A builder of solar module lines needs an industrial six-axis robot arm, with its gripper, for the station that lays soldered cell strings on glass. A string is thin, long and brittle. The arm takes it from the stringer, shows its underside to the cameras, turns it and lays it down flat. It runs around the clock in a fenced cell. After a power cut it must start again without a search for its zero positions. If the control fails and the arm runs into the end of its turning, shoulder or elbow travel, the repair must be a small one.

The line builder fits about 400 arms a year and wants a middle-priced machine that its own fitters can service. The control cabinet is supplied separately and connects at the rear of the foot. The maker is a machine shop that buys its castings. Its boring heads stop at 100 mm, and it has no furnace for light alloys.

| Need | Target or limit |
|---|---|
| Load at the tool face, gripper included, centre of mass on the face's axis and up to 80 mm out | 20 kg |
| Reach, upright axis to wrist centre | 1,845 mm |
| Turn about the upright axis | at least 300° |
| Speed of turning, shoulder and elbow | at least 150°/s |
| Speed of tool rotation | at least 200°/s |
| Repeatability | 0.1 mm |
| Mass with gripper | at most 260 kg |
| Protection of motors, gears and connectors | IP65 |
| Position kept without mains | 1 year |
| String | 12 half cells, 166 x 83 mm, at 85 mm pitch; up to 0.2 kg; held from above |
| Foundation | steel table, four M16 on a 305 mm square |
| Tool face | ISO 9409-1-50-4-M6 |
| Compressed air | 5 bar |

---

### What the string and the reach ask

The string weighs next to nothing. The 20 kg rating at full stretch sizes the arm. With the arm level, I estimate the moving links at 33 kg (lower arm), 26 kg (elbow), 5 kg (forearm) and 11 kg (wrist). About the shoulder that gives (33 × 0.35 + 26 × 0.80 + 5 × 1.15 + 11 × 1.56 + 20 × 1.85) × 9.81, or about 905 N m. About the elbow the same sum gives about 350 N m. The other cases are speeding up with the full load, an emergency stop, and a runaway into an end stop.

### A serial arm on four bolts

A gantry that covers 1,845 mm to each side needs a 3.7 m beam over the glass and cameras, and supports that the table doesn't offer. A jointed arm stands on the four bolts.

The elbow motor could sit at the shoulder and work through a parallel rod. That takes 12.2 kg of motor and reducer off the elbow and saves 12.2 × 9.81 × 0.73 = 87 N m, a tenth of the shoulder's load. It costs a crank, a rod and their bearings, and limits the elbow's travel. I put the drive at the elbow.

The shoulder stands 180 mm ahead of the upright axis, the lower arm is 730 mm long, and the wrist centre lies 925 mm along and 135 mm above the elbow. Stretched out, that is 180 + 730 + √(925² + 135²) = 1,845 mm.

### Six drives

J1 to J4 use cycloidal reducers, for stiffness and shock. J5 and J6 use strain-wave units, which are light. All contain their output bearings. The motors have brakes and absolute encoders.

| Axis | Needs, N m | Rated / peak, N m | Motor, total ratio | Speed, °/s |
|---|---|---|---|---|
| J1 | 640 (160 kg m² at 4 rad/s²) | 980 / 2,450 | 3 kW, 134 | 170 |
| J2 | 905 to hold | 1,110 / 3,060 | 3 kW, 146 | 170 |
| J3 | 350 to hold | 410 / 1,020 | 1.5 kW, 126 | 170 |
| J4 | 36 (20 kg at 185 mm) | 98 / 245 | 750 W, 64 | 350 |
| J5 | 36, plus its housing | 47 / 105 | 200 W, 100 | 230 |
| J6 | 4 (bar, 0.37 kg m² at 10 rad/s²) | 42 / 70 | 200 W, 100 | 230 |

J2's rating is 9.55 × 145.6 × 0.8. Its top speed needs 170/6 × 145.6 = 4,125 rpm, within the motor's 5,000.

J4's main bearing sets the pace. It takes 686 N m. I estimate 630 N m with the full load if J1 and J2 speed up at 4 rad/s² and J3 at 6, so the controller holds them there.

### Leads through the middle

J1 and J4 turn furthest with the harness, so both have hollow reducers. Their motors stand beside the axis and drive through spur gears: 22 to 80 teeth at J1, 26 to 62 at J4. A fixed steel tube of 53 mm bore carries the leads up through J1. They twist over 650 mm, which is 170/0.65 = 262° per metre. At J4 it is 180/0.61 = 295. The cable is rated for 360.

At J2 and J3 the harness passes outside in a sleeve, with ties that keep each joint's slack apart. The vacuum hose runs along the forearm and hangs in a loop behind the wrist.

### Two motors in the wrist

J5 and J6 could be driven from the elbow by concentric shafts through the forearm. Their motors weigh only 2.3 kg together. In the wrist they load J3 with 2.3 × 9.81 × 0.76 = 17 N m, and the forearm stays free for leads. Each drives a toothed belt under a side cover. J5's belt turns its reducer. J6's turns a cross shaft and a mitre pair, so bending J5 also turns J6 slightly, and the controller corrects it.

### Iron below, aluminium from the elbow on

Base, turret and lower arm are ductile iron. The lower arm is a box of 136 x 85 mm with walls of about 9 mm. J2's peak torque bends its closed waist with only 23 MPa, so stiffness decides. Aluminium would save about 20 kg, but would bend 2.4 times as far. From the elbow outwards, mass costs more torque, so elbow housing, forearm, wrist body and tilt housing are A356, treated to T6 by the foundry for the sake of short threads and screw seats.

At 400 a year, sand castings with cores pay and dies don't. They need draft, blended ribs and stock on machined faces. Seats over 100 mm are milled, with 0.09 mm of play where most smaller pilots have 0.04. Plates and brackets are laser cut. Shafts, tubes and pins are turned. Gears are hobbed, case hardened and ground in the bore.

### A pin that folds

J1, J2 and J3 each end on a steel pin with a polyurethane bush. A rigid lug would pass a crash into the castings. The 22 mm pins of J1 and J2 have a 9 mm bore and fold at (22³ − 9³)/6 × 790 MPa = 1.3 kN m, or 37 kN on a 35 mm lever. J2's peak torque gives 3,060/0.13 = 23.5 kN, which brings the surface of J2's pin to yield but doesn't fold it. I put the strength of the seat at 60 kN. After a crash the fitter changes a pin, a bush and a screw, and checks J4's bearing, which a crash at full load, speed and stretch can overload. The screw bends with the pin, so whether it still turns out has to be tried. In the worst case the bearing won't survive: J1's pin folds only at 37 × 0.193 = 7.1 kN m, 2.9 times J1's peak torque, and a stop at that peak already loads the bearing with an estimated 1,070 of the 1,372 N m it bears for a moment. So before release J4 needs a larger reducer, whose bearing survives up to 2.9 × 1,070 = 3,100 N m: two sizes up by catalogue, and about 10 kg more at the elbow, with which J2 and J3 must be worked out again. The model still has the smaller reducer and its housing. Whether the wrist's reducers survive the same blow must be checked too. The elbow housing isn't strong enough: its web sees about 190 MPa while a pin folds, and sand-cast A356-T6 is sure to bear only 165 without a lasting bend. When the housing is redrawn for the larger reducer, the web's section modulus must grow by at least 190/165, or 15%.

### Holding twelve cells

Two suction cups hold each half cell, 76 mm apart across its 166 mm width. Twelve holders at 85 mm pitch sit on a slotted aluminium bar 1,050 mm long. A 16 mm cup at 60 kPa holds 12 N, so 24 cups hold about 290 N against the string's 2 N. An ejector on the elbow makes the vacuum from the 5 bar supply.

### Water, grease and memory

O-rings and lip seals close the drives. The connector box has soft 3 mm gaskets and a rubber grommet that grips every lead. Base, lower arm and forearm hold only sheathed leads, so they drain instead of being sealed. J1's grease can be changed with the robot standing.

A 5.4 Ah pack feeds the encoders with 0.3 mA: 18,000 h, about two years. It comes out on a small hatch, and a fresh pack can be plugged in before the old one is removed.

### Building it up

The J1 reducer goes into the turret and the turret onto the base; then follow the cable tube and connector box. J1's motor, J2's drive, the lower arm with its pins, the finished elbow and the forearm come next. The wrist is built on the bench and screwed on whole. The bar goes on last. Pairs of 4 mm holes take a gauge that sets each axis to zero.

### Check against the brief

| Target | Verdict |
|---|---|
| 20 kg at 80 mm | Not shown. As drawn, the arm holds it at full stretch: J3 takes 350 of 410 N m. J4's larger reducer adds about 10 × 9.81 × 0.19 = 19 N m there and 10 × 9.81 × 0.92 = 90 at J2, and its housing more; both drives to be worked out. In motion J4's bearing takes an estimated 630 of 686 N m; to be tested |
| Reach 1,845 mm | Met |
| Turn 300° | Met, 340° |
| 150°/s and 200°/s | Met, 170 and 230 |
| Repeatability 0.1 mm | To be tested. J1's spur gears as drawn leave 2 × 0.12/80/36.75 × 1,845 = 0.15 mm of play at full reach, so they need less backlash, or the controller must approach each place from one side |
| 260 kg | Not shown: 234 kg by estimate, and about 10 kg more with J4's larger reducer, before its housing; to be added up again and weighed |
| IP65 | Designed for drives, wrist and connector box; spray test to come |
| Memory 1 year | Met by calculation, about 2 years |
| Running around the clock | Not shown: motor heat and the life of reducers, belts, leads and the elbow's cast web are to be worked out for the station's cycle |
| Small repair after a runaway | Not met: at full load and stretch J4's bearing is overloaded, and a folding pin can bend the elbow's web for good. With both made stronger, to be tested: pin, bush and screw, if the bent pin comes out and J4's bearing, the wrist's reducers and the elbow housing survive |
| String | Fits, with 290 N of hold by calculation; pick-up to be tested |
| Foundation, tool face, air | Met: four M16 on a 305 mm square; four M6 on a 50 mm circle, with a 31.5 mm recess; 8 mm inlet for 5 bar |
| Middle price | Not costed |

The trade-offs I accept:
- At 4 rad/s² and full load, J1 needs 63° to reach full speed, so short moves are slower.
- Beyond about 100 mm from the flange the load must fall, because of J5.
- With the hose fitted, J6 is kept to half a turn each way.

Still open:
- J4 to J6 have no end stops; only the controller protects the leads and the hose there. The buyer must be asked whether a runaway may cost them.
- J2's peak torque tilts J1's bearing with an estimated 3,560 of 3,920 N m. With the heavier elbow this must be reckoned afresh, and J2's peak lowered if it comes out too high. J2's folding pin gives 37 × 0.13 = 4.8 kN m; the reducer's maker must say whether the bearing takes that for a moment.

design.py (build123d, millimetres) builds the pieces and their assembly, and ends with product, the parts list, where each made piece names the folder of its shop programs. Its other words: bodies: what moves as one, the first standing still; joins: how the copies of a body hold; joints: a tree, each at 0 in the pose drawn; stops: copies that meet at the end of a range; couples: gears, screws, belts and cables; cables: drawn only; order: each copy with the way it comes from, and how far; show: about six seconds of the product at work; stands: false if it is held, hung or bolted down; mounted: what a wall, door or bench holds; yearly: how many are made in a year; spec: the ratings, loads, sizes and flows of such a product; drives: what moves each axis; tools: tool points with their payload. Part 1 of 5:

FILE: design.py
"""Six-axis arm, 20 kg and 1,845 mm, with a vacuum bar that lays strings of solar cells."""

import math
from dataclasses import dataclass, replace
from functools import cache

from build123d import *


# ---------------------------------------------------------------- axes and pose
SHOULDER_X, SHOULDER_Z = 180, 460
LOWER_ARM = 730
ELBOW_RISE = 135
FOREARM = 925
FLANGE_X = 105
SWING, LEAN, DIP = -10, 38.5, 43.5  # J1 from straight ahead, lower arm from upright, forearm below level
J1_RANGE, J2_RANGE, J3_RANGE = (-170, 170), (-100, 157), (-167, 76)  # J3 goes back as far as the corner of the elbow's rib

# ---------------------------------------------------------------- shop standards
PITCH = {3: 0.5, 4: 0.7, 5: 0.8, 6: 1.0, 8: 1.25, 10: 1.5, 12: 1.75, 16: 2.0}
TAP_DRILL = {3: 2.5, 4: 3.3, 5: 4.2, 6: 5.0, 8: 6.8, 10: 8.5, 12: 10.2, 16: 14.0}
CLEARANCE = {3: 3.4, 4: 4.5, 5: 5.5, 6: 6.6, 8: 9.0, 10: 11.0, 12: 13.5, 16: 18.0}
COUNTERBORE = {4: 8, 5: 10, 6: 11, 8: 14, 10: 18, 12: 20}
HEAD = {3: 5.5, 4: 7, 5: 8.5, 6: 10, 8: 13, 10: 16, 12: 18, 16: 24}
KEY = {11: 4, 12: 4, 19: 6, 22: 6}  # DIN 6885 key for each shaft
DRILL_POINT = 0.3  # height of a 118 degree point, in diameters
PLAY = 0.04  # a pilot or shaft is this much under its bore
MILLED = 0.05  # a seat over 100, too wide for the boring head, is this much wider, and a milled spigot this much thinner
TIGHT = 0.02  # the seat of a pressed bearing is this much under its ring
LEAD = 0.5  # lead-in chamfer
DOWEL_SLOT_SIDE, DOWEL_SLOT_PLAY = 0.02, 0.5  # a dowel's slot is this much wider than the dowel, and this much longer each way
PLUG_SEAT = (18, 1.5)  # spot face for the sealing ring of an M10 plug in a cast skin
CORD, CORD_SEAT, CORD_RECESS = 2, 2.8, 1.5  # O-ring cord; the chamfer (18 % squeeze) or the recess (25 %) that it lies in
THIN_CORD, THIN_CORD_SEAT = 1, 1.4  # where a pilot is short, or screws stand close to it
DRAFT = 1.2
PAD_BLEND = 3  # at the foot of a cast pad or rib
ADD, CUT, KEEP = Mode.ADD, Mode.SUBTRACT, Mode.INTERSECT


# ---------------------------------------------------------------- features
def polar(r, degrees):
    return r * math.cos(math.radians(degrees)), r * math.sin(math.radians(degrees))


def ring_of(d, count, start=0):
    return tuple(polar(d / 2, start + 360 * k / count) for k in range(count))


def clusters_of(d, count, each, step, start=0):
    return tuple(polar(d / 2, start + 360 * k / count + step * (j - (each - 1) / 2)) for k in range(count) for j in range(each))


def corners(x, y):
    return (x, y), (-x, y), (-x, -y), (x, -y)


def facing(way, x=0, y=0, z=0):
    """The plane through a point that looks along +X, -X, +Y, -Y, +Z or -Z. Its first axis is X, or Y if it looks along X."""
    normal = Vector(*(float(way[0] + "1") * (way[1] == axis) for axis in "XYZ"))
    return Plane((x, y, z), x_dir=(0, 1, 0) if way[1] == "X" else (1, 0, 0), z_dir=normal)


def flipped(plane):
    return Plane(plane.origin, x_dir=plane.x_dir, z_dir=-plane.z_dir)


def outline(*points):
    """A closed sketch through (x, y) or (x, y, corner radius)."""
    with BuildSketch(mode=Mode.PRIVATE) as sketch:
        Polygon(*(p[:2] for p in points), align=None)
        for x, y, radius in (p for p in points if len(p) == 3):
            fillet(sketch.vertices().sort_by_distance((x, y, 0))[0], radius)
    return sketch.sketch


def oblong(x0, x1, y0, y1, radius=0):
    return outline(*((*p, radius) if radius else p for p in ((x0, y0), (x1, y0), (x1, y1), (x0, y1))))


def disc(d, x=0, y=0):
    with BuildSketch(mode=Mode.PRIVATE) as sketch, Locations((x, y)):
        Circle(d / 2)
    return sketch.sketch


def lobe(a, da, b, db):
    """Two circles and the tangents between them."""
    heading, spread = math.degrees(math.atan2(b[1] - a[1], b[0] - a[0])), math.degrees(math.acos((da - db) / 2 / math.dist(a, b)))
    on = lambda centre, d, angle: Vector(centre) + Vector(polar(d / 2, heading + angle))
    with BuildSketch(mode=Mode.PRIVATE) as sketch:
        with BuildLine():
            ThreePointArc(on(a, da, spread), on(a, da, 180), on(a, da, -spread))
            Line(on(a, da, -spread), on(b, db, -spread))
            ThreePointArc(on(b, db, -spread), on(b, db, 0), on(b, db, spread))
            Line(on(b, db, spread), on(a, da, spread))
        make_face()
    return sketch.sketch


def slab(plane, sketch, start, end, draft=0, mode=ADD):
    """Extrudes a sketch between two heights over a plane; with draft it narrows from start to end."""
    prism = extrude(sketch.faces()[0], abs(end - start), taper=draft, mode=Mode.PRIVATE).solid()
    if prism.center().Z * (end - start) < 0:
        prism = prism.mirror(Plane.XY)
    add(plane.offset(start) * prism, mode=mode)


def turned(plane, *profile, mode=ADD):
    """Revolves (diameter, height) or (diameter, height, corner radius) about the plane's normal."""
    section = outline(*((p[0] / 2, *p[1:]) for p in profile))
    return revolve((plane.location * Plane.XZ.location * section).faces()[0], Axis(plane.origin, plane.z_dir), mode=mode)


def rod(plane, d, start, end, bore=0, mode=ADD):
    return turned(plane, (bore, start), (d, start), (d, end), (bore, end), mode=mode)


@dataclass(frozen=True)
class Holes:
    """Like holes in a face that looks out of the metal. kind: drill, ream, tap, or gauge (reamed to the bottom); sink: a counterbore's diameter and depth."""

    face: Plane
    at: tuple
    d: float
    depth: float
    kind: str = "drill"
    through: bool = False
    sink: tuple = ()

    @property
    def drill(self):
        return {"drill": self.d, "ream": self.d - 0.2, "gauge": self.d - 0.2}.get(self.kind) or TAP_DRILL[self.d]

    @property
    def drilled(self):
        """Depth of the drill's full diameter."""
        return self.depth + (0 if self.through or self.kind in ("drill", "gauge") else 1.5 if self.kind == "ream" else 2.5 * PITCH[self.d])

    @property
    def places(self):
        return [self.face.location * Pos(*p) for p in self.at]

    @property
    def seats(self):
        """Where a head bears."""
        return [place * Pos(0, 0, -self.sink[1] if self.sink else 0) for place in self.places]

    def cut(self):
        top = [(self.sink[0], 0), (self.sink[0], -self.sink[1]), (self.d, -self.sink[1])] if self.sink else [(self.d, 0)]
        core = [(self.drill, -self.depth), (self.drill, -self.drilled)] * (self.drilled > self.depth)
        tip = -self.drilled - (0 if self.through else DRILL_POINT * self.drill)
        hole = turned(Plane.XY, (0, 0), *top, (self.d, -self.depth), *core, (0, tip), mode=Mode.PRIVATE)
        add([place * hole for place in self.places], mode=CUT)

    def threads(self):
        return [{"male": False, "d": self.d, "pitch": PITCH[self.d], "from": list(p.position), "to": list((p * Pos(0, 0, -self.depth)).position)} for p in self.places]


@dataclass(frozen=True)
class Screws:
    """Socket screws across a joint face that looks toward their heads. grip: from that face to the heads; sunk: depth of their counterbores."""

    joint: Plane
    at: tuple
    size: int
    length: float
    grip: float
    sunk: float = 0

    def on(self, plane):
        return replace(self, joint=Plane(plane.location * self.joint.location))

    @property
    def clear(self):
        sink = (COUNTERBORE[self.size], self.sunk) if self.sunk else ()
        return Holes(self.joint.offset(self.grip + self.sunk), self.at, CLEARANCE[self.size], self.grip + self.sunk, through=True, sink=sink)

    @property
    def tapped(self):
        return Holes(self.joint, self.at, self.size, math.ceil(self.length - self.grip + 1.6 * PITCH[self.size]), "tap")

    def tapped_through(self, thickness):
        return Holes(self.joint, self.at, self.size, thickness, "tap", through=True)

    @property
    def places(self):
        return [self.joint.location * Pos(*p, self.grip) for p in self.at]


@dataclass(frozen=True)
class Dowel:
    """An ISO 2338 pin across a joint face, half of it on each side unless it is set deeper."""

    joint: Plane
    at: tuple
    d: int
    length: int
    deeper: float = 0

    def on(self, plane):
        return replace(self, joint=Plane(plane.location * self.joint.location))

    @property
    def below(self):
        return Holes(self.joint, (self.at,), self.d, self.length / 2 + self.deeper, "ream")

    @property
    def above(self):
        return Holes(flipped(self.joint), ((self.at[0], -self.at[1]),), self.d, self.length / 2 - self.deeper + 1, "ream")

    @property
    def place(self):
        return self.joint.location * Pos(*self.at, -self.length / 2 - self.deeper)

    def slot(self, grown=0):
        """In place of the hole above. It is radial, so that the dowel clocks the piece and doesn't fight its pilot."""
        middle, width = Vector(self.above.at[0]), self.d + DOWEL_SLOT_SIDE + 2 * grown
        inner, outer = (tuple(middle + side * DOWEL_SLOT_PLAY * middle.normalized())[:2] for side in (-1, 1))
        return lobe(inner, width, outer, width)

    def cut_slot(self):
        slab(self.above.face, self.slot(), 0, -self.above.depth, mode=CUT)
        slab(self.above.face, self.slot(LEAD), 0, -LEAD, 45, CUT)


@dataclass(frozen=True)
class Seat:
    """A stepped bore in a face that looks out of the metal: (diameter, depth from the face) for each step, and a chamfer at its mouth."""

    face: Plane
    steps: tuple
    lead: float = LEAD

    def cut(self):
        mouth = self.steps[0][0]
        wall = [(mouth + 2 * self.lead, 0), (mouth, -self.lead)] if self.lead else [(mouth, 0)]
        for (d, depth), (next_d, _) in zip(self.steps, (*self.steps[1:], (0, 0))):
            wall += [(d, -depth), (next_d, -depth)]
        turned(self.face, (0, 0), *wall, mode=CUT)


def cut(*features):
    for feature in features:
        feature.cut()


def keyway_top(shaft):
    return shaft / 2 + {4: 1.8, 6: 2.8}[KEY[shaft]]


def keyway(shaft, start, end):
    slab(Plane.XY, oblong(0, keyway_top(shaft), -KEY[shaft] / 2, KEY[shaft] / 2), start, end, mode=CUT)


def fitted_key(shaft, start, end):
    slab(Plane.XY, oblong(0, keyway_top(shaft) - 0.3, (PLAY - KEY[shaft]) / 2, (KEY[shaft] - PLAY) / 2), start, end)


def half_tooth(module, teeth, backlash, r):
    """Half the angle, in degrees, of a 20 degree involute tooth at radius r."""
    involute = lambda a: math.tan(a) - a
    base = module * teeth / 2 * math.cos(math.radians(20))
    return math.degrees((math.pi / 2 - backlash / module) / teeth + involute(math.radians(20)) - involute(math.acos(min(base / r, 1))))


def gear_outline(module, teeth):
    """Spur teeth, the first of them on +X."""
    pitch = module * teeth / 2
    root, foot, tip = pitch - 1.25 * module, pitch - 0.9 * module, pitch + module
    half = lambda r: half_tooth(module, teeth, BACKLASH, r)
    heel = half(foot) + math.degrees(0.22 * module / root)
    with BuildLine(mode=Mode.PRIVATE) as tooth:
        for side in (-1, 1):
            Line(polar(root, side * heel), polar(foot, side * half(foot)))
            ThreePointArc(*(polar(r, side * half(r)) for r in (foot, pitch, tip)))
        ThreePointArc(*(polar(tip, side * half(tip)) for side in (-1, 0, 1)))
        Line(polar(root, heel), polar(root, 360 / teeth - heel))
    return Face(Wire([edge.rotate(Axis.Z, 360 * k / teeth) for k in range(teeth) for edge in tooth.edges()]))


# ---------------------------------------------------------------- bought drives
@dataclass(frozen=True)
class Motor:
    """A servo motor with brake and absolute encoder: flange face on z = 0, shaft up, sockets toward +X."""

    name: str
    square: float
    flange: float
    body: float
    cap: float
    pilot: float
    spigot: float
    circle: float
    screw: int
    shaft: int
    reach: float
    end_screw: int
    grams: int
    sockets: tuple = ()

    @property
    def shoulder(self):
        return self.spigot + 1

    @property
    def end_hole(self):
        return Holes(facing("+Z", z=self.reach), ((0, 0),), self.end_screw, 2.5 * self.end_screw, "tap")

    def screws(self, length):
        return Screws(facing("-Z"), ring_of(self.circle, 4, 45), self.screw, length, self.flange)


@dataclass(frozen=True)
class Reducer:
    """A reducer with its output bearing: the flange's seating face on z = 0, the pilot below, the output face at z = out."""

    name: str
    ratio: float
    outer: float
    flange: float
    pilot: float
    back: float
    nose: float
    hub: float
    out: float
    bore: float
    grams: int


# The faces of the motors of J1 to J4 close grease chambers, so each comes with its oil seal fitted
MOTOR_130 = Motor("AC servo motor 130 mm 3 kW 9.55 Nm 3000 rpm, 24 V brake, 23 bit absolute encoder, shaft oil seal", 130, 12, 205, 30, 110, 6, 145, 8, 22, 55, 8, 12500, (-178, -219))
MOTOR_100 = Motor("AC servo motor 100 mm 1.5 kW 4.77 Nm 3000 rpm, 24 V brake, 23 bit absolute encoder, shaft oil seal", 100, 10, 135, 30, 95, 5, 115, 6, 19, 45, 6, 5900, (-115, -150))
MOTOR_80 = Motor("AC servo motor 80 mm 750 W 2.39 Nm 3000 rpm, 24 V brake, 23 bit absolute encoder, shaft oil seal", 80, 8, 124, 20, 70, 3, 90, 5, 19, 35, 6, 3000)
MOTOR_60 = Motor("AC servo motor 60 mm 200 W 0.64 Nm 3000 rpm, 24 V brake, 23 bit absolute encoder", 60, 6.5, 80, 16, 50, 3, 70, 4, 11, 30, 4, 1150)
SOCKETS, SOCKET_H = (20, 17), 14  # circular connectors: M20 x 1 for power and brake, M17 x 1 for the encoder
J1_UNIT = Reducer("hollow cycloidal reducer, size RV-120C, 36.75:1, main bearing for 3920 N m", 36.75, 250.5, 25, 199, 25.6, 199, 176, 47, 71, 19500)
J2_UNIT = Reducer("cycloidal reducer, size RV-125N, 145.6:1", 145.6, 221, 30, 186, 30, 184, 160, 50, 42, 13900)
J3_UNIT = Reducer("cycloidal reducer, size RV-42N, 126:1", 126, 159, 18, 118, 25.5, 130, 100, 40, 34, 6300)
J4_UNIT = Reducer("hollow cycloidal reducer, size RV-10C, 27:1, main bearing for 686 N m", 27, 146, 20, 110, 24, 0, 122, 34, 46, 4600)
J5_UNIT = Reducer("strain wave reducer with input shaft, size 20, crossed-roller bearing, 100:1", 100, 90, 5.5, 70, 19, 0, 60, -27, 20, 1100)
J6_UNIT = Reducer("strain wave reducer with input shaft, size 17, crossed-roller bearing, 100:1", 100, 79, 7, 62, 26, 0, 50, 16, 20, 750)
HUB_PILOT = 6  # an output hub enters its link this far
BACKLASH = 0.12

# ---------------------------------------------------------------- end stops and zero holes
# J1, J2 and J3 each have a long steel pin in a deep seat, with a polyurethane bush on its end. The lug meets only that end, so that in a crash the pin is the first to give:
# it folds at the seat's mouth, takes the energy of the loaded arm and its rotor, and is renewed. The drives' peak torques don't fold it.
#   J1, J2   1,300 N m on a lever of 35: 37 kN, where the seat bears 60; 810 and 690 J bend it 36 and 30 degrees
#   J3       730 N m on a lever of 30: 24 kN, where the seat bears 36; 240 J bend it 19 degrees
PIN_HEAD_T, BUFFER_H, PIN_FLOOR_T = 2, 25, 12
OVERRUN = 3  # degrees from the end of a range to its lug


@dataclass(frozen=True)
class StopPin:
    """The seat's mouth on z = 0. lever: from there to the edge of the lug; out: to the pin's end."""

    d: float
    seat: float
    lever: float
    out: float
    screw_size: int
    screw_length: float

    @property
    def head_d(self):
        return self.d + 4

    @property
    def buffer_d(self):
        return self.d + 10

    @property
    def boss_d(self):
        return 2 * self.d

    @property
    def screw(self):
        sunk = self.screw_size + 1
        return Screws(facing("+Z", z=-self.seat), ((0, 0),), self.screw_size, self.screw_length, self.seat + self.out - sunk, sunk)

    @property
    def profile(self):
        shank, neck, bore, sink, floor = self.d - PLAY / 2, self.out - PIN_HEAD_T, CLEARANCE[self.screw_size], COUNTERBORE[self.screw_size], self.out - self.screw.sunk
        return ((bore, -self.seat), (self.d - 2, -self.seat), (shank, 1 - self.seat), (shank, neck), (self.head_d, neck), (self.head_d, self.out - LEAD),
                (self.head_d - 2 * LEAD, self.out), (sink, self.out), (sink, floor), (bore, floor))

    def seat_in(self, face):
        return Seat(face, ((self.d, self.seat),))

    def lug_faces(self, span, radius):
        """The joint angles of the two faces that the buffer meets on this radius."""
        clear = OVERRUN + math.degrees(math.asin(self.buffer_d / 2 / radius))
        return span[0] - clear, span[1] + clear


LARGE_PIN, SMALL_PIN = StopPin(22, 45, 35, 54, 8, 100), StopPin(18, 36, 30, 50, 6, 90)


def zero_hole(way, x=0, y=0, z=0):
    """One of two holes, on either side of a joint, that take a two-pin gauge only when the axis is at zero"""
    return Holes(facing(way, x, y, z), ((0, 0),), 4, 5, "gauge")


# ---------------------------------------------------------------- base
FOOT, FOOT_T, FOOT_R = 380, 15, 25
FOOT_BOLTS = 305  # square of the four M16 foundation bolts
RELIEF_W, RELIEF_DEPTH = 144, 2  # the foot stands on its corners, and water runs out between them
FOOT_BOLT_L = 40  # into the cell's steel table
DRUM_D, DRUM_H, DRUM_WALL = 340, 220, 11
SHELF_Z0, SHELF_Z1, WELL_Z, CEILING_Z = 143, 171, 162, 148
NECK_X, NECK_W, NECK_Z0, NECK_Z1, NECK_WALL = -215, 230, 20, 160, 9
BOX_L, BOX_WALL, PLATE_T = 72, 6, 4.76
GASKET_T, GASKET_GAP = 3, 2.4  # as cut, and as the screws draw it down
GASKET_SHORE = 40  # soft, so that plate and hatch stay tight between their four screws
BOX_Z = (NECK_Z0 + NECK_Z1) / 2
BOX_SCREW_Y, BOX_SCREW_Z, BOX_BOSS, BOX_BOSS_L = 103, 58, 22, 40
GLAND_AT, GLAND_BORE, GLAND_L = (34, 20), 53, 16  # each lead is sealed and gripped in the floor of the box, far from the plugs
HATCH_Y, HATCH_W, HATCH_H, HATCH_LAND = 58, 98, 108, 10.5  # the battery and its board come out on it
J1_PIN_R = 193
STOP_L, STOP_W, STOP_R, STOP_FOOT_T, TOOTH_W, STOP_H = 38, 100, 9, 22, 24, 44
J1_OVERRUN = round(180 - J1_RANGE[1] - math.degrees(math.asin((TOOTH_W + LARGE_PIN.buffer_d) / 2 / J1_PIN_R)), 2)
STOP_Z, STOP_PAD_Z, STOP_PAD_W = 168, 176, 132  # the block lies in a pocket, whose shoulders take the blow
TUBE_D, TUBE_BORE, TUBE_FLANGE, TUBE_FLANGE_T, TUBE_TOP = 60, 53, 98, 6, 312
BUSH_GROOVE_AT, BUSH_GROOVE_W, BUSH_GROOVE_DEPTH = 8, 3.15, 0.7  # behind each mouth of a cable tube, for the barb of its bush
BUSH_L, J1_BUSH_WALL, J4_BUSH_WALL = 12, 3, 2
BUSH_BARB, BUSH_END_PLAY, BUSH_SPLIT = 0.5, 0.3, 3.5  # the split closes while the barb goes in
HARNESS_D, WRIST_BUNDLE_D, AIR_HOSE, CUP_HOSE = 36, 13, 8, 6
POWER_LEADS, SIGNAL_LEADS, WRIST_LEAD, EJECTOR_LEAD, EARTH_LEAD = (12, 12, 9, 8), (7, 7, 6, 6), 4.5, 4, 3.5  # of J1 to J4, and the others
GROMMET_GRIP, GROMMET_TIGHT, GROMMET_LIP = 0.5, 0.8, 3  # a hole is this much under its lead, and the rim this much over its seat
BOARD_L, BOARD_W, BOARD_T, BOARD_HOLES, BOARD_HOLE_D, SPACER = 70, 50, 1.6, (30, 20), 3.2, 12
BOARD_IN, BOARD_OUT, HEADER_PITCH = 17, -16, 2.5  # rows of the JST XH headers
POWER_PLUG_Y, ENCODER_PLUG_AT, AIR_PORT_AT = -62, (-14, -25), (-14, 30)
BATTERY_Y, BOARD_Y = 27, -11  # on the hatch


def drum_r(z):
    return DRUM_D / 2 - (z - FOOT_T) * math.tan(math.radians(DRAFT))


J1_MOUNT = facing("-Z", z=SHELF_Z1 - HUB_PILOT + J1_UNIT.out)
J1_CASE_SCREWS = Screws(Plane.XY, ring_of(233, 12, 20), 10, 40, J1_UNIT.flange)
J1_HUB_SCREWS = Screws(facing("+Z", z=J1_UNIT.out), clusters_of(148, 3, 3, 24, 60), 12, 40, SHELF_Z1 - HUB_PILOT - SHELF_Z0)
J1_DOWEL = Dowel(facing("+Z", z=J1_UNIT.out), (74, 0), 8, 20)
TUBE_SCREWS = Screws(facing("-Z", z=SHELF_Z0), ring_of(86, 4, 45), 5, 16, TUBE_FLANGE_T)
TUBE_SCREW_CORES = Holes(facing("+Z", z=SHELF_Z1 - HUB_PILOT), TUBE_SCREWS.at, TAP_DRILL[5], J1_HUB_SCREWS.grip, through=True)
BOX_FACE = facing("-X", NECK_X, 0, BOX_Z)
PLATE_Z = BOX_L + GASKET_GAP + PLATE_T
PLATE_FACE = BOX_FACE.offset(PLATE_Z)
BOX_SCREWS = Screws(BOX_FACE, corners(BOX_SCREW_Y, BOX_SCREW_Z), 6, 80, BOX_L - 7, 7)  # under the gasket
PLATE_SCREWS = Screws(facing("+Z", z=BOX_L), corners(86, 60), 5, 16, GASKET_GAP + PLATE_T)
STOP_SCREWS = Screws(facing("+Z", -J1_PIN_R, 0, STOP_Z), ((0, -34), (0, 34)), 12, 30, STOP_FOOT_T - 12, 12)
STOP_TAPS = STOP_SCREWS.tapped_through(STOP_Z - CEILING_Z)
STOP_POCKET = (-STOP_L, STOP_L / 2 + 0.5, -STOP_W / 2 - 0.05, STOP_W / 2 + 0.05)
DRAINS = Holes(facing("+Z", z=WELL_Z), ring_of(280, 4, 45), 10, WELL_Z - CEILING_Z, through=True)  # of the well round the reducer
FOOT_TOP = facing("+Z", z=FOOT_T)
FOOT_HOLES = Holes(FOOT_TOP, corners(FOOT_BOLTS / 2, FOOT_BOLTS / 2), CLEARANCE[16], FOOT_T, through=True)
JACK_HOLES = Holes(facing("-Z"), (*corners(138, 176), *corners(175, 134)), 8, FOOT_T, "tap", through=True)
PIN_HOLES = Holes(facing("-Z"), tuple((179, y) for y in (-100, -80, 80, 100)), 6, FOOT_T, "ream", through=True)
J1_HUB_SEAT = Seat(facing("+Z", z=SHELF_Z1), ((J1_UNIT.hub + MILLED, HUB_PILOT),))
TUBE_SEAT = Seat(TUBE_SCREW_CORES.face, ((J1_UNIT.bore, J1_HUB_SCREWS.grip),), CORD_SEAT)  # its O-ring bears on tube and carrier
MARK_X, MARK_W, MARK_H = 176, 34, 205  # rib for the J1 zero gauge
MARK_HOLES = Holes(Plane((MARK_X, 0, FOOT_T), x_dir=(0, 1, 0), z_dir=Vector(1, 0, 0).rotate(Axis.Y, -DRAFT)), ((0, 30), (0, 120)), 6, 8, "tap")
BASE_ZERO = zero_hole("+X", MARK_X - 3, 0, 170)
POWER_PLUG_SCREWS = Screws(facing("+Z", POWER_PLUG_Y), corners(16, 41.5), 4, 8, 4)  # Han 10B bulkhead, holes 32 x 83
ENCODER_PLUG_SCREWS = Screws(facing("+Z", *ENCODER_PLUG_AT), corners(13, 13), 4, 8, 4)
HATCH_SCREWS = Screws(facing("+Z", HATCH_Y), corners(HATCH_W / 2 - 5, HATCH_H / 2 - 5), 4, 12, GASKET_GAP + PLATE_T)
BATTERY_SCREWS = Screws(facing("-Z", BATTERY_Y, 0, -PLATE_T), ((0, -37), (0, 37)), 3, 6, 3)
PLATE_EARTH = Screws(facing("-Z", -14, 55, -PLATE_T), ((0, 0),), 4, 6, 1.5)  # on bare metal
BASE_EARTH = replace(PLATE_EARTH, joint=facing("-Z", *polar(68, -120), SHELF_Z0))
# Grease that is pressed in at the turret's roof goes down through the J1 reducer, leaves it by a crank bore of the carrier, and runs out through a rib of the shelf.
J1_DRAIN_R, J1_DRAIN_ANGLE, J1_DRAIN_Z, J1_DRAIN_RIB, J1_DRAIN_RING, J1_DRAIN_D = 76, 120, 155, 20, 10, 8
J1_DRAIN_L = math.ceil(drum_r(J1_DRAIN_Z)) - J1_DRAIN_R
J1_OUTLET = Holes(facing("+Z", z=J1_UNIT.out), (polar(J1_DRAIN_R, -J1_DRAIN_ANGLE),), J1_DRAIN_RING, J1_UNIT.out + J1_UNIT.back, through=True)
J1_DROP = Holes(TUBE_SCREW_CORES.face, (polar(J1_DRAIN_R, J1_DRAIN_ANGLE),), J1_DRAIN_RING, SHELF_Z1 - HUB_PILOT - J1_DRAIN_Z + J1_DRAIN_D / 2 + 1, sink=(J1_DRAIN_RING + 2 * CORD, CORD_RECESS))
J1_DRAIN = Holes(Plane((*polar(J1_DRAIN_R + J1_DRAIN_L, J1_DRAIN_ANGLE), J1_DRAIN_Z), x_dir=(0, 0, 1), z_dir=(*polar(1, J1_DRAIN_ANGLE), 0)), ((0, 0),), 12, 17, "tap")
J1_DRAIN_WAY = Holes(J1_DRAIN.face, J1_DRAIN.at, J1_DRAIN_D, J1_DRAIN_L - 2, through=True)  # breaks into the drop
BULKHEAD_D, BULKHEAD_NUT, STEM_NUT = 16, (16, 24, 8), (8, 13, 4)  # ISO 4035: thread, across flats, height
BOARD_POSTS = tuple((BOARD_Y + y, x) for x, y in corners(*BOARD_HOLES))

# ---------------------------------------------------------------- turret
DECK_D, DECK_Z0, DECK_Z1, DECK_EDGE = 328, DRUM_H + 3, 240, 5
HOUSE_D, HOUSE_Z, PAD_Z = 222, 290, 308
TRAY_WALL, TRAY_Z, TRAY_ANGLE = 10, 292, 35
DUCT_ANGLES, DUCT_Z, COVER_T = (171, 226), 266, 1.9
J1_MODULE, J1_PINION_TEETH, J1_GEAR_TEETH, J1_MOTOR_ANGLE = 2, 22, 80, 145
J1_GEAR_Z, J1_GEAR_W, J1_PINION_W = 254, 18, 21
J1_BEARING, J1_BEARING_Z, J1_SEAL = (70, 90, 10), 278, (TUBE_D, 75, 8)
J1_SLEEVE_BORE, J1_SLEEVE_FLANGE, J1_SLEEVE_SPIGOT = 62, 112, 76
J1_MOTOR_AT = polar(J1_MODULE * (J1_PINION_TEETH + J1_GEAR_TEETH) / 2, J1_MOTOR_ANGLE)
BOSS_D, BOSS_Y0, BOSS_Y1, BOSS_FLOOR_Y, BOSS_MOTOR_Y = 222, -58, 16, 7, 28
J2_CHAMBER = 50
J1_PIN_Z = STOP_Z + STOP_H + LARGE_PIN.lever
NOSE_LUG_X, NOSE_LUG_WS, NOSE_LUG_Z = 216, (78, 40), 350  # it carries J1's stop pin
PIN_ROOM_L, PIN_ROOM_W = 64, 35  # under the pin's seat, for it to bend in
CROWN_L, CROWN_H = 44, 5
EYE_AT, EYE_BOSS = (-12, 144), 38
# To lift: lower arm upright, forearm folded down, and three slings, to the eye, to a second eye in this plugged thread, and to the thread in the elbow's web.
SLING_AT, SLING_Z = (24, -140), 254
GUIDE_PAD_AT, GUIDE_PAD_Z = (-50, -130), 246
STRAP_T, STRAP_R, STRAP_BEND, TONGUE_W, GUIDE_W, GUIDE_H, SLEEVE_HOSE = 3.42, 6.5, 20, 30, 46, 84, 40
J2_PIN_R, J2_PIN_Y, J2_LUG_DS, J2_LUG_ARCS = 130, -111, (232, 284), (20, 30)
J2_LUG_Y = J2_PIN_Y + LARGE_PIN.lever

J1_MOTOR = Plane((*J1_MOTOR_AT, PAD_Z), x_dir=(*polar(1, J1_MOTOR_ANGLE + 90), 0), z_dir=(0, 0, -1))
J2_MOUNT = facing("-Y", SHOULDER_X, BOSS_Y0, SHOULDER_Z)
J2_MOTOR = Plane((SHOULDER_X, BOSS_MOTOR_Y, SHOULDER_Z), x_dir=(-1, 0, 0), z_dir=(0, -1, 0))
BIG_MOTOR_SCREWS = MOTOR_130.screws(25)  # driven down the grooves in the motor's corners
J1_GEAR_SCREWS = Screws(Plane.XY, ring_of(98, 6), 6, 20, J1_GEAR_W - 7, 7)
J2_CASE_SCREWS = Screws(Plane.XY, ring_of(203, 16, 11.25), 10, 45, J2_UNIT.flange)
J1_CASE_SEAT = Seat(J1_MOUNT, ((J1_UNIT.pilot + MILLED, J1_UNIT.back + 2),), CORD_SEAT)  # it runs out into the well of the pinion
J1_BEARING_SEAT = Seat(facing("-Z", z=J1_BEARING_Z - 2), ((J1_BEARING[1] + PLAY / 2, HOUSE_Z - J1_BEARING_Z + 2),), 1)  # H7: the outer ring slides in, and floats 2 short of the floor
J1_SEAL_SEAT = Seat(facing("-Z", z=HOUSE_Z), ((J1_SEAL[1], J1_SEAL[2]), (TUBE_D + 4, PAD_Z - HOUSE_Z)))
J1_MOTOR_SEAT = Seat(flipped(J1_MOTOR), ((MOTOR_130.pilot + MILLED, MOTOR_130.shoulder),), CORD_SEAT)
J2_CASE_SEAT = Seat(J2_MOUNT, ((J2_UNIT.pilot + MILLED, J2_UNIT.back + 1),), CORD_SEAT)
J2_MOTOR_SEAT = Seat(flipped(J2_MOTOR), ((MOTOR_130.pilot + MILLED, BOSS_MOTOR_Y - BOSS_Y0 - J2_CHAMBER),), CORD_SEAT)  # bored through, in line with the reducer's
COVER_SCREWS = Screws(facing("+Z", z=DUCT_Z), tuple(polar(DECK_D / 2 - 6, angle) for angle in (178, 200, 222)), 4, 10, COVER_T)
EYE_HOLE = Holes(facing("+Z", *EYE_AT, TRAY_Z), ((0, 0),), 16, 31, "tap")
SLING_SEAT = Seat(facing("+Z", *SLING_AT, SLING_Z + 9), ((EYE_BOSS, 9),), 0)
SLING_HOLE = Holes(facing("+Z", *SLING_AT, SLING_Z), ((0, 0),), 16, SLING_Z - DECK_Z0, "tap", through=True)
J1_PIN = facing("-Z", J1_PIN_R, 0, J1_PIN_Z)
TURRET_ZEROS = (zero_hole("+X", NOSE_LUG_X, 0, 260), zero_hole("+X", SHOULDER_X + BOSS_D / 2, -44, SHOULDER_Z))
GUIDE_SCREWS = Screws(Plane.XY, ((0, -20), (0, -35)), 6, 12, STRAP_T)
TURRET_GUIDE = Plane((*GUIDE_PAD_AT, GUIDE_PAD_Z), x_dir=(*polar(1, 78), 0), z_dir=(0, 0, 1))
SIDE_PADS_X, SIDE_PAD_Y = (-48, 34), 168
SIDE_PAD_HOLES = Holes(facing("+Y", 0, SIDE_PAD_Y), tuple((x, -z) for x in SIDE_PADS_X for z in (238, 278)), 6, 7, "tap")
BOSS_EAR_HOLES = Holes(facing("+Y", SHOULDER_X, BOSS_FLOOR_Y + 5, SHOULDER_Z), ((-26, -84), (26, -84), (84, -26), (84, 26)), 5, 8, "tap")
TOOLING_HOLES = Holes(facing("+Z", z=DECK_Z1), tuple(polar(141, angle) for angle in (25, 70, 185, 212, 310)), 8, DECK_Z1 - DECK_Z0, "tap", through=True)  # plugged
J1_GREASE = Holes(facing("+Z", z=HOUSE_Z), (polar(72, -75), polar(72, 55)), 10, 14, "tap", through=True, sink=PLUG_SEAT)  # filling and venting
J2_GREASE = Holes(Plane(Vector(SHOULDER_X, -14, SHOULDER_Z) + Vector(BOSS_D / 2 + 2, 0, 0).rotate(Axis.Y, -22), x_dir=(0, 1, 0), z_dir=Vector(1, 0, 0).rotate(Axis.Y, -22)), ((0, 0),), 10, 29, "tap", through=True, sink=PLUG_SEAT)

# ---------------------------------------------------------------- lower arm: J2 at the origin, the arm along +Z
ARM_HALF, ARM_HUB_D, ARM_HEAD_D, ARM_WALL = 68, 204, 146, 9
ARM_IN, ARM_PARTING, ARM_OUT, ARM_HEAD_Y, ARM_HEEL_Y = -120, -131, -205, -167, -143
ARM_POCKET_D, ARM_POCKET_Y, ARM_RECESS_D, ARM_RECESS_Y = 164, -133, 106, -146
ARM_CORE_HOLES, ARM_CORE_HOLE_D = (210, 520), 46
ARM_PADS, ARM_PAD_H = (108, 158, 490, 526), 4
SIDE_LUG_AT, SIDE_LUG_L = (76, 160), 32
J3_PIN_R, J3_PIN_ANGLE, J3_PIN_Y = 100, 10, -101  # on a dog, ahead of the arm's middle
J2_PIN_RIB = 14  # ties the boss of J2's pin to the rear wall; the harness passes ahead of it
J2_HUB_RING, J3_HUB_RING = 50, 38  # keep the grease from the bolted faces
J3_MOUNT_Y = -86

J2_HUB = facing("-Y", 0, BOSS_Y0)
J3_HUB = facing("-Y", 0, J3_MOUNT_Y, LOWER_ARM)
J2_HUB_SCREWS = Screws(facing("+Z", z=J2_UNIT.out), clusters_of(128, 3, 4, 21, 30), 12, 40, 22, 3)
J2_DOWEL = Dowel(facing("+Z", z=J2_UNIT.out), (0, 64), 8, 20)
J3_HUB_SCREWS = Screws(facing("+Z", z=J3_UNIT.out), (*clusters_of(82, 3, 4, 18, 75), *clusters_of(56, 3, 2, 27, 75)), 6, 25, 14, 6)
J3_DOWEL = Dowel(facing("+Z", z=J3_UNIT.out), polar(41, 135), 6, 16)
J2_HUB_SEAT = Seat(flipped(J2_HUB.offset(J2_UNIT.out - HUB_PILOT)), ((J2_UNIT.hub + MILLED, HUB_PILOT), (J2_HUB_RING + 2 * CORD, HUB_PILOT + CORD_RECESS)))
J3_HUB_SEAT = Seat(flipped(J3_HUB.offset(J3_UNIT.out - 14)), ((J3_UNIT.nose + 3, 8), (J3_UNIT.hub, 14), (J3_HUB_RING + 2 * CORD, 14 + CORD_RECESS)))
ARM_PAD_FACE = facing("-Y", 0, ARM_OUT - ARM_PAD_H)
ARM_PAD_HOLES = Holes(ARM_PAD_FACE, tuple((x, z) for z in ARM_PADS[1:3] for x in (-20, 20)), 6, 7, "tap")
ARM_GUIDES = (facing("-Y", 0, ARM_OUT - ARM_PAD_H, ARM_PADS[0]), Plane((0, ARM_OUT - ARM_PAD_H, ARM_PADS[3]), x_dir=(-1, 0, 0), z_dir=(0, -1, 0)))
STRAP_SCREWS = Screws(Plane.XY, ((-16, 0), (16, 0)), 6, 12, STRAP_T)
J2_PIN = facing("+Y", 0, J2_PIN_Y, J2_PIN_R)
J3_PIN = facing("+Y", polar(J3_PIN_R, J3_PIN_ANGLE)[1], J3_PIN_Y, LOWER_ARM - polar(J3_PIN_R, J3_PIN_ANGLE)[0])
ARM_PINS = ((LARGE_PIN, J2_PIN), (SMALL_PIN, J3_PIN))
ARM_PIN_TAPS = tuple(stop.screw.on(face).tapped_through(PIN_FLOOR_T) for stop, face in ARM_PINS)
ARM_ZEROS = (zero_hole("+X", (ARM_HUB_D + 3) / 2, -124), zero_hole("-X", -(ARM_HEAD_D + 3) / 2, -128, LOWER_ARM))
ARM_TOOLING_HOLES = Holes(facing("+Y", 0, ARM_IN + 4, ARM_PADS[0]), STRAP_SCREWS.at, 6.6, ARM_WALL + 4, through=True)
HUB_PORT = Holes(facing("-Y", 0, ARM_POCKET_Y), ((0, 0),), 10, J2_HUB_SCREWS.grip + J2_HUB_SCREWS.sunk, "tap", through=True, sink=PLUG_SEAT)
HEAD_PORT = Holes(facing("-Y", 0, ARM_RECESS_Y, LOWER_ARM), ((0, 0),), 10, J3_HUB_SCREWS.grip + J3_HUB_SCREWS.sunk, "tap", through=True, sink=PLUG_SEAT)
USER_PAD_AT = (-40, 525)
USER_PAD_HOLES = Holes(facing("+Y", USER_PAD_AT[0], ARM_IN + 4, USER_PAD_AT[1]), ((0, -16), (0, 16)), 6, 7, "tap")

# ---------------------------------------------------------------- elbow: J3 at the origin, the forearm along +X
ELBOW_BOSS_D, ELBOW_RIM_Y, ELBOW_MOTOR_Y = 160, -20, -27
WEB_Y0, WEB_TOP, WEB_EDGE, WEB_BLEND = J3_PIN_Y + SMALL_PIN.lever, 94, 4, 8
WEB_FOOT, WEB_KNEE, WEB_X1 = polar(ELBOW_BOSS_D / 2 - 1, -35), (131, 46), 177  # the lower edge leaves the boss on a tangent
WEDGE = ((88, ELBOW_RIM_Y), (130, 26), (172, ELBOW_RIM_Y))  # in plan: on the motors' side the web spreads under the barrel
J3_CHAMBER = 42
RIB_Y, RIB_Z = -46, 106
RIB_FACE, WEB_FACE = (angle - 90 + J3_PIN_ANGLE for angle in SMALL_PIN.lug_faces(J3_RANGE, J3_PIN_R))  # the two radial faces that J3's pin meets
BARREL_D, BARREL_X0, BARREL_X1, J4_MOTOR_X = J4_UNIT.outer, 123, 187, 117
J4_MODULE, J4_PINION_TEETH, J4_GEAR_TEETH = 1.5, 26, 62
J4_CHAMBER_D, J4_WELL_D, J4_MOTOR_RING = 102, 54, 64
J4_CHAMBER, J4_GEAR_X, J4_GEAR_W, J4_PINION_W = 52, 152, 12, 14
J4_TUBE_D, J4_TUBE_BORE, J4_TUBE_FLANGE, J4_TUBE_FLANGE_T, J4_SEAL = 32, 25, 62, 4, (32, 45, 7)
J4_SLEEVE_BORE, J4_SLEEVE_FLANGE, J4_SLEEVE_SPIGOT = 36, 68, 44
J4_MOTOR_Y = J4_MODULE * (J4_PINION_TEETH + J4_GEAR_TEETH) / 2
ELBOW_PADS, ELBOW_PAD_Z = (138, 174), ELBOW_RISE + 77
EJECTOR_AT = (158, 74, ELBOW_RISE + 53)

J3_MOUNT = facing("-Y", 0, J3_MOUNT_Y)
J3_MOTOR = facing("-Y", 0, ELBOW_MOTOR_Y)
J4_MOUNT = facing("+X", BARREL_X1, 0, ELBOW_RISE)
J4_MOTOR = Plane((J4_MOTOR_X, J4_MOTOR_Y, ELBOW_RISE), x_dir=(0, -1, 0), z_dir=(1, 0, 0))
J3_CASE_SCREWS = Screws(Plane.XY, ring_of(146, 16, 11.25), 6, 30, J3_UNIT.flange)
J3_MOTOR_SCREWS = MOTOR_100.screws(20)
J4_CASE_SCREWS = Screws(Plane.XY, ring_of(134, 8, 22.5), 6, 30, J4_UNIT.flange)
J4_MOTOR_SCREWS = MOTOR_80.screws(18)
J4_GEAR_SCREWS = Screws(Plane.XY, ring_of(58, 6), 4, 14, J4_GEAR_W - 4.5, 4.5)
J3_CASE_SEAT = Seat(J3_MOUNT, ((J3_UNIT.pilot + MILLED, J3_UNIT.back + 1),), CORD_SEAT)
J3_MOTOR_SEAT = Seat(flipped(J3_MOTOR), ((MOTOR_100.pilot, ELBOW_MOTOR_Y - J3_MOUNT_Y - J3_CHAMBER),), THIN_CORD_SEAT)  # the spigot bears on 3.1 of it
J4_CASE_SEAT = Seat(J4_MOUNT, ((J4_UNIT.pilot + MILLED, J4_UNIT.back + 1),), CORD_SEAT)
J4_MOTOR_SEAT = Seat(flipped(J4_MOTOR), ((MOTOR_80.pilot, MOTOR_80.spigot + 0.5), (J4_MOTOR_RING + 2 * CORD, MOTOR_80.spigot + CORD_RECESS)), 0.3)  # the O-ring lies under the spigot, which bears on 2.2
J4_SEAL_SEAT = Seat(J4_MOUNT.offset(-J4_CHAMBER), ((J4_SEAL[1], J4_SEAL[2]), (J4_TUBE_D + 3, BARREL_X1 - J4_CHAMBER - J4_MOTOR_X)))
ELBOW_PAD_HOLES = Holes(facing("+Z", z=ELBOW_PAD_Z), tuple((x, y) for x in ELBOW_PADS for y in (-14, 26)), 5, 6, "tap")
EJECTOR_SCREWS = Screws(facing("+Z", *EJECTOR_AT), ((0, -17), (0, 17)), 4, 10, 4)
ELBOW_GUIDE = Plane((78, -46, WEB_TOP), x_dir=(1, 0, 0), z_dir=(0, 0, 1))
VENT_HOLE = Holes(Plane((BARREL_X1 - 32, -BARREL_D / 2 - 3, ELBOW_RISE), x_dir=(1, 0, 0), z_dir=(0, -1, 0)), ((0, 0),), 10, 27, "tap", through=True, sink=PLUG_SEAT)
WEB_PLUG = Holes(facing("-Y", 150, WEB_Y0, 82), ((0, 0),), 10, 20, "tap", sink=PLUG_SEAT)  # a blind lifting thread, plugged
J3_GREASE = Holes(facing("-Z", 0, -53, -ELBOW_BOSS_D / 2 - 2), ((0, 0),), 10, 31, "tap", through=True, sink=PLUG_SEAT)
J3_VENT = Holes(facing("+Y", 0, ELBOW_MOTOR_Y, -62), ((0, 0),), 10, 20, "tap")  # beside the motor; it runs into the grease port
RECESS_HOLES = Holes(J3_VENT.face, ((-18, 0), (18, 0)), 4, 6, "tap")
ELBOW_ZEROS = (zero_hole("-X", -(ELBOW_BOSS_D + 1) / 2, -74), zero_hole("-Z", BARREL_X1 - 11, 0, ELBOW_RISE - BARREL_D / 2))
J4_GREASE = Holes(Plane(Vector(BARREL_X1 - 35, 0, ELBOW_RISE) + Vector(0, *polar(BARREL_D / 2 + 1, -60)), x_dir=(1, 0, 0), z_dir=(0, *polar(1, -60))), ((0, 0),), 10, 25, "tap", through=True, sink=PLUG_SEAT)
J4_PAD_HOLE = Holes(facing("+Y", J4_MOTOR_X + 15, J4_MOTOR_Y + MOTOR_80.square / 2 + 2, ELBOW_RISE - 22), ((0, 0),), 4, 6, "tap")

# ---------------------------------------------------------------- forearm: along +X, on the J4 line
FOREARM_X0, FOREARM_X1, FOREARM_WALL = BARREL_X1 + J4_UNIT.out - HUB_PILOT, 678, 6
ROOT_D, TUBE_D0, TUBE_D1, CUFF_D, CUFF_T = 140, 90, 78, 100, 12
SCALLOP_X, SCALLOP_W, SCALLOP_R, CUFF_SCALLOP_W, CUFF_SCALLOP_R = 253, 36, 47.5, 40, 37.5
FOREARM_PADS, FOREARM_PAD_Z = (408, 560), 55
FOREARM_TIES = (392, 626)
WRIST_SPIGOT, FOREARM_RING = 66, 90
CUFF_PILOT = WRIST_SPIGOT - PLAY - MILLED
BULKHEAD_X0, BULKHEAD_X1, J4_GLAND_BORE, CUFF_CORE = 634, 652, 50, 53  # the wrist leads are sealed and gripped here, and twist all along the forearm

J4_HUB = facing("+X", BARREL_X1)
J4_HUB_SCREWS = Screws(facing("+Z", z=J4_UNIT.out), ring_of(110, 6, 30), 8, 45, SCALLOP_X - BARREL_X1 - J4_UNIT.out)  # laid into the scallops, and drawn up with a key
J4_DOWEL = Dowel(facing("+Z", z=J4_UNIT.out), (52, 0), 6, 16)
J4_TUBE_SCREWS = Screws(facing("+Z", z=J4_UNIT.out), ring_of(54, 3), 3, 10, J4_TUBE_FLANGE_T)
J4_HUB_SEAT = Seat(facing("-X", FOREARM_X0), ((J4_UNIT.hub + MILLED, HUB_PILOT), (FOREARM_RING + 2 * CORD, HUB_PILOT + CORD_RECESS)))
CUFF_SEAT = Seat(facing("+X", FOREARM_X1), ((WRIST_SPIGOT, 6), (J4_GLAND_BORE + 8, FOREARM_X1 - BULKHEAD_X1), (J4_GLAND_BORE, FOREARM_X1 - BULKHEAD_X0 + 3)), CORD_SEAT)
CUFF_SCREWS = Screws(facing("-X"), clusters_of(88, 4, 3, 15), 5, 20, CUFF_T)
CUFF_DOWEL = Dowel(facing("-X"), polar(43, 45), 5, 12)
FOREARM_PAD_HOLES = Holes(facing("+Z", z=FOREARM_PAD_Z), tuple((x, y) for x in FOREARM_PADS for y in (-16, 16)), 5, 7, "tap")
FOREARM_ZERO = zero_hole("-Z", FOREARM_X0 + 15, 0, -ROOT_D / 2)
WEEP_HOLE = Holes(facing("-Z", 610, 0, -TUBE_D1 / 2 - 1), ((0, 0),), 5, FOREARM_WALL + 2, through=True)

# ---------------------------------------------------------------- wrist: the wrist centre at the origin
WRIST_X0 = FOREARM_X1 - FOREARM
WRIST_R, WRIST_SEAM, WRIST_SIDE, WRIST_ROOM = 55, 70, 91, 43
WRIST_TAPER_X, WRIST_TAPER = -186, 0.22
FORK_Y, FORK_X, CHEEK_Y = 52, -95, 59
SLOPE = ((-241, 50), (-203, WRIST_SIDE))  # the rear slope of body and covers, in plan
SLOPE_EDGE = 4
BAY_X0, BAY_X1 = -231, -101
COVER_WALL = 4
PULLEY_TEETH, BELT_PITCH, BELT_W, BELT_Y, BELT_LINE = 18, 5, 9, 66.5, 0.57  # HTD 5M
J5_BELT, J6_BELT = 355, 480
J5_MOTOR_X, J6_MOTOR_X = ((PULLEY_TEETH * BELT_PITCH - belt) / 2 for belt in (J5_BELT, J6_BELT))
WRIST_MOTOR_Y, MOTOR_PLATE_T, EAR_W, EAR_Z = 47, 4.76, 32, 42.5
PULLEY_D = PULLEY_TEETH * BELT_PITCH / math.pi - 2 * BELT_LINE
PULLEY_Y, PULLEY_W, PULLEY_FLANGE, PULLEY_FLANGE_T, GROOVE_W, GROOVE_DEPTH = 65, 12.5, 31, 1.2, 3.3, 2.1
SLEEVE_D, SLEEVE_Y0, SLEEVE_PILOT, SLEEVE_FLANGE, SLEEVE_Y1 = 40, 34, 54, 74, 64  # the support bearing passes through the cheek
SUPPORT_BEARING, SHAFT_BEARING = (40, 52, 7), (12, 24, 6)
SUPPORT_SEAL, SHAFT_SEAL, SUPPORT_Y, SHAFT_SEAL_Y = (SLEEVE_D, 52, 5), (15, 21, 3), 37.5, 54

SHIM = (12, 18, 0.5)  # DIN 988, chosen to set the mesh of each mitre gear
MITRE_MODULE, MITRE_TEETH, MITRE_FACE, MITRE_FRONT, MITRE_BACK = 1.5, 24, 7.5, 13, SLEEVE_Y0 - SHIM[2]
TILT_Y, TILT_HUB_D, TILT_BACK, TILT_HALF, NOSE_D, NOSE_X = 50.5, 98, -47, 42, 80, 72
FLANGE_D, FLANGE_RECESS, FLANGE_RECESS_DEPTH, FLANGE_PILOT = 63, 31.5, 11, 3  # ISO 9409-1-50-4-M6

J5_MOUNT = facing("-Y", 0, -CHEEK_Y)
J6_MOUNT = facing("+X", NOSE_X)
J5_MOTOR = facing("-Y", J5_MOTOR_X, -WRIST_MOTOR_Y)
J6_MOTOR = facing("+Y", J6_MOTOR_X, WRIST_MOTOR_Y)
CROSS_AXIS = facing("+Y")
WRIST_NECK = Plane((WRIST_X0, 0, 0))
COVER_ROW, COVER_NOSE = tuple((-16 - 42 * k, side * 48.5) for k in range(5) for side in (-1, 1)), tuple(polar(49.5, side * 36) for side in (-1, 1))
COVER_BOLTS = Screws(Plane.XY, COVER_ROW + COVER_NOSE, 4, 16, 9)
NOTCH_W = 8.4  # the screw heads lie in notches in the rounded edge
COVER_FACES = (facing("-Y", 0, -WRIST_SEAM), facing("+Y", 0, WRIST_SEAM))
WRIST_MOTOR_SCREWS = MOTOR_60.screws(12)
EAR_SCREWS = Screws(Plane.XY, corners(9, 36), 4, 12, MOTOR_PLATE_T)
J5_CASE_SCREWS = Screws(Plane.XY, ring_of(81, 8), 4, 12, J5_UNIT.flange)
J5_HUB_SCREWS = Screws(facing("-Z", z=J5_UNIT.out), ring_of(39, 12, 15), 5, 14, 7)  # friction holds 250 N m
SLEEVE_SCREWS = Screws(facing("+Y", 0, CHEEK_Y), ring_of(64, 4), 4, 12, SLEEVE_Y1 - CHEEK_Y)
J6_CASE_SCREWS = Screws(Plane.XY, ring_of(71, 12, 15), 4, 16, J6_UNIT.flange)
J6_HUB_SCREWS = Screws(facing("+Z", z=J6_UNIT.out), ring_of(22, 6), 5, 14, FLANGE_X - NOSE_X - J6_UNIT.out - FLANGE_RECESS_DEPTH)  # friction holds 90 N m
J6_DOWEL = Dowel(J6_HUB_SCREWS.joint, (20, 0), 4, 12)
J5_CASE_SEAT = Seat(J5_MOUNT, ((J5_UNIT.pilot, CHEEK_Y - FORK_Y),), THIN_CORD_SEAT)
SLEEVE_SEAT = Seat(facing("+Y", 0, CHEEK_Y), ((SLEEVE_PILOT, CHEEK_Y - FORK_Y),), THIN_CORD_SEAT)
J5_HUB_SEAT = Seat(facing("-Y", 0, -TILT_Y), ((J5_UNIT.pilot + 3, TILT_Y - CHEEK_Y - J5_UNIT.out - HUB_PILOT), (J5_UNIT.hub, TILT_Y - CHEEK_Y - J5_UNIT.out)))
SUPPORT_SEAT = Seat(facing("+Y", 0, TILT_Y), ((SUPPORT_BEARING[1] - TIGHT, TILT_Y - SUPPORT_Y), (SUPPORT_BEARING[1] - 3, TILT_Y + CHEEK_Y + J5_UNIT.out - J5_HUB_SCREWS.grip)))
J6_CASE_SEAT = Seat(J6_MOUNT, ((J6_UNIT.pilot, J6_UNIT.back + 1), (44, NOSE_X - 10)), THIN_CORD_SEAT)
J5_HUB_RING = 50
TILT_GREASE = Holes(facing("-Z", z=-TILT_HALF - 1), ((0, -12), (0, 12)), 10, 19.5, "tap", through=True, sink=PLUG_SEAT)  # filling and venting the mitre gears' room
WRIST_TOP_HOLE = Holes(facing("+Z", -118, -60, WRIST_R - 1), ((0, 0),), 5, 5, "tap")
WRIST_ZERO = zero_hole("-Z", 0, -58, 1 - WRIST_R)
TILT_ZEROS = (zero_hole("-Z", 0, -42, -TILT_HUB_D / 2), zero_hole("-Z", 40, 0, -NOSE_D / 2 - 1))

# ---------------------------------------------------------------- vacuum bar: the flange face on z = 0, the bar along Y
POST_W, POST_L, POST_H, POST_CORNER, POST_SPIGOT = 50, 86, 108, 6, 5.5
SADDLE_W, SADDLE_L, SADDLE_T = 46, 350, 12
BAR, BAR_L, SLOT, SLOT_LIP, SLOT_ROOM, SLOT_DEPTH = 30, 1050, 8.2, 2.2, 16.5, 9  # 30 x 30 profile with 8 mm slots
STATIONS, STATION_PITCH, CUP_X = 12, 85, 38
HOLDER_L, HOLDER_W, HOLDER_T = 96, 18, 4.76
STEM_TOP, CUP_D, CUP_H, CUP_Z = 12, 16, 9, -190
BAR_TOP = -POST_H - SADDLE_T
HOLDER_Z = BAR_TOP - BAR
STATION_Y = [(k - (STATIONS - 1) / 2) * STATION_PITCH for k in range(STATIONS)]
TEE_H, TEE_REACH = 12, 19
TEE_Z = HOLDER_Z + STEM_TOP + TEE_H

TOOL_SCREWS = Screws(facing("-Z"), ring_of(50, 4, 45), 6, 35, 27, POST_H - 27)
TOOL_DOWEL = Dowel(facing("-Z"), (0, 25), 6, 12, 2)  # the spigot centres the tool before the dowel meets its slot
KEY_HOLES = Holes(facing("+Z", z=-POST_H), TOOL_SCREWS.at, CLEARANCE[6], SADDLE_T, through=True)  # a key reaches the flange screws, so the tool comes off whole
SADDLE_SCREWS = Screws(facing("-Z", z=-POST_H), corners(13, 33), 6, 16, SADDLE_T - 6.5, 6.5)
BAR_SCREWS = Screws(facing("+Z", z=BAR_TOP), tuple((0, y) for y in (-150, -76, 76, 150)), 6, 12, SADDLE_T - 7, 7)
HOLDER_SCREWS = Screws(facing("-Z", z=HOLDER_Z), tuple((0, y) for y in STATION_Y), 6, 12, HOLDER_T)
STEM_HOLES = Holes(Plane.XY, ((-CUP_X, 0), (CUP_X, 0)), 8, HOLDER_T, "tap", through=True)
MANIFOLD_Z = -45  # the post shares the vacuum out between the two rows
POST_OUTLETS = tuple(Holes(facing(way, side * POST_W / 2, 0, MANIFOLD_Z), ((0, 0),), 5, 8, "tap") for way, side in (("-X", -1), ("+X", 1)))
POST_INLET = Holes(facing("+Y", 0, POST_L / 2, MANIFOLD_Z), ((0, 0),), 10, 9, "tap")
POST_FRONT_HOLE = Holes(facing("-Y", 0, -POST_L / 2, 9 - POST_H), ((0, 0),), 5, 7, "tap")
POST_WAYS = (Holes(POST_OUTLETS[0].face, ((0, 0),), TAP_DRILL[5], POST_W, through=True), Holes(POST_INLET.face, ((0, 0),), 6, POST_L / 2 + 3))


# ================================================================ castings
SIDE = facing("-Y")  # sketches on it are in x and z, and heights over it are -y
FRONT = facing("+X")  # sketches in y and z


def box_outline(inset=0):
    return oblong(inset - NECK_W / 2, NECK_W / 2 - inset, inset + NECK_Z0 - BOX_Z, NECK_Z1 - BOX_Z - inset, max(8 - inset, 3))


def box_opening(wall, boss=BOX_BOSS):
    """The room of the connector box and its neck, clear of the four screw bosses."""
    y, z = NECK_W / 2 - wall, NECK_Z1 - BOX_Z - wall
    quarter = [(y, z + wall - BOX_BOSS, 3), (y + wall - boss, z + wall - BOX_BOSS, 8), (y + wall - boss, z, 3)]
    half = quarter + [(-u, v, r) for u, v, r in reversed(quarter)]
    return outline(*half, *((u, -v, r) for u, v, r in reversed(half)))


@cache
def base_body():
    with BuildPart() as body:
        slab(Plane.XY, oblong(-FOOT / 2, FOOT / 2, -FOOT / 2, FOOT / 2, FOOT_R), 0, FOOT_T, 2)
        fillet(body.edges().group_by(Axis.Z)[-1], 3)
        turned(Plane.XY, (0, 5), (DRUM_D + 24, 5), (DRUM_D + 22, FOOT_T), (DRUM_D, FOOT_T, 9), (2 * drum_r(DRUM_H), DRUM_H), (0, DRUM_H))
        slab(BOX_FACE, box_outline(), 0, -110)
        slab(Plane.XY, oblong(6 - FOOT / 2, -100, 8 - NECK_W / 2, NECK_W / 2 - 8), FOOT_T - 1, NECK_Z0 + 1)
        slab(Plane.XY, oblong(NECK_X + 1, -140, -STOP_PAD_W / 2, STOP_PAD_W / 2, 4), NECK_Z1 - 4, STOP_PAD_Z)
        slab(Plane.XY, oblong(150, MARK_X, -MARK_W / 2, MARK_W / 2, 7), FOOT_T, MARK_H, DRAFT)
    return body.part


@cache
def base_room():
    """Under and over the shelf that carries the J1 reducer, and out through the neck."""
    bore, top = DRUM_D - 2 * DRUM_WALL, DRUM_D - 2 * DRUM_WALL - 8
    with BuildPart() as room:
        turned(Plane.XY, (0, 0), (bore, 0), (bore - 5, CEILING_Z, 8), (190, CEILING_Z, 3), (184, SHELF_Z0), (0, SHELF_Z0))
        turned(Plane.XY, (0, SHELF_Z1), (194, SHELF_Z1), (204, WELL_Z, 4), (top + 2, WELL_Z, 8), (top, DRUM_H), (0, DRUM_H))
        slab(BOX_FACE, box_opening(NECK_WALL), 0, -120)
        slab(Plane.XY, oblong(NECK_X - 1, -90, -NECK_W / 2, NECK_W / 2), CEILING_Z, NECK_Z1, mode=CUT)
        rod(J1_DRAIN.face, J1_DRAIN_RIB, 0, -J1_DRAIN_L, mode=CUT)
    return room.part


def make_base():
    with BuildPart() as base:
        add(base_body())
        add(base_room(), mode=CUT)
        cut(J1_HUB_SEAT, TUBE_SEAT, J1_HUB_SCREWS.on(J1_MOUNT).clear, TUBE_SCREWS.tapped, TUBE_SCREW_CORES)
        J1_DOWEL.on(J1_MOUNT).cut_slot()
        slab(STOP_SCREWS.joint, oblong(*STOP_POCKET, 8), 0, STOP_PAD_Z - STOP_Z, mode=CUT)
        for turn in (0, 90):
            slab(Plane.XY, oblong(-FOOT / 2 - 5, FOOT / 2 + 5, -RELIEF_W / 2, RELIEF_W / 2).rotate(Axis.Z, turn), 0, RELIEF_DEPTH, mode=CUT)
        cut(FOOT_HOLES, JACK_HOLES, PIN_HOLES, BOX_SCREWS.tapped, STOP_TAPS, DRAINS, MARK_HOLES, BASE_ZERO, BASE_EARTH.tapped, J1_DROP, J1_DRAIN_WAY, J1_DRAIN)
    return base.part
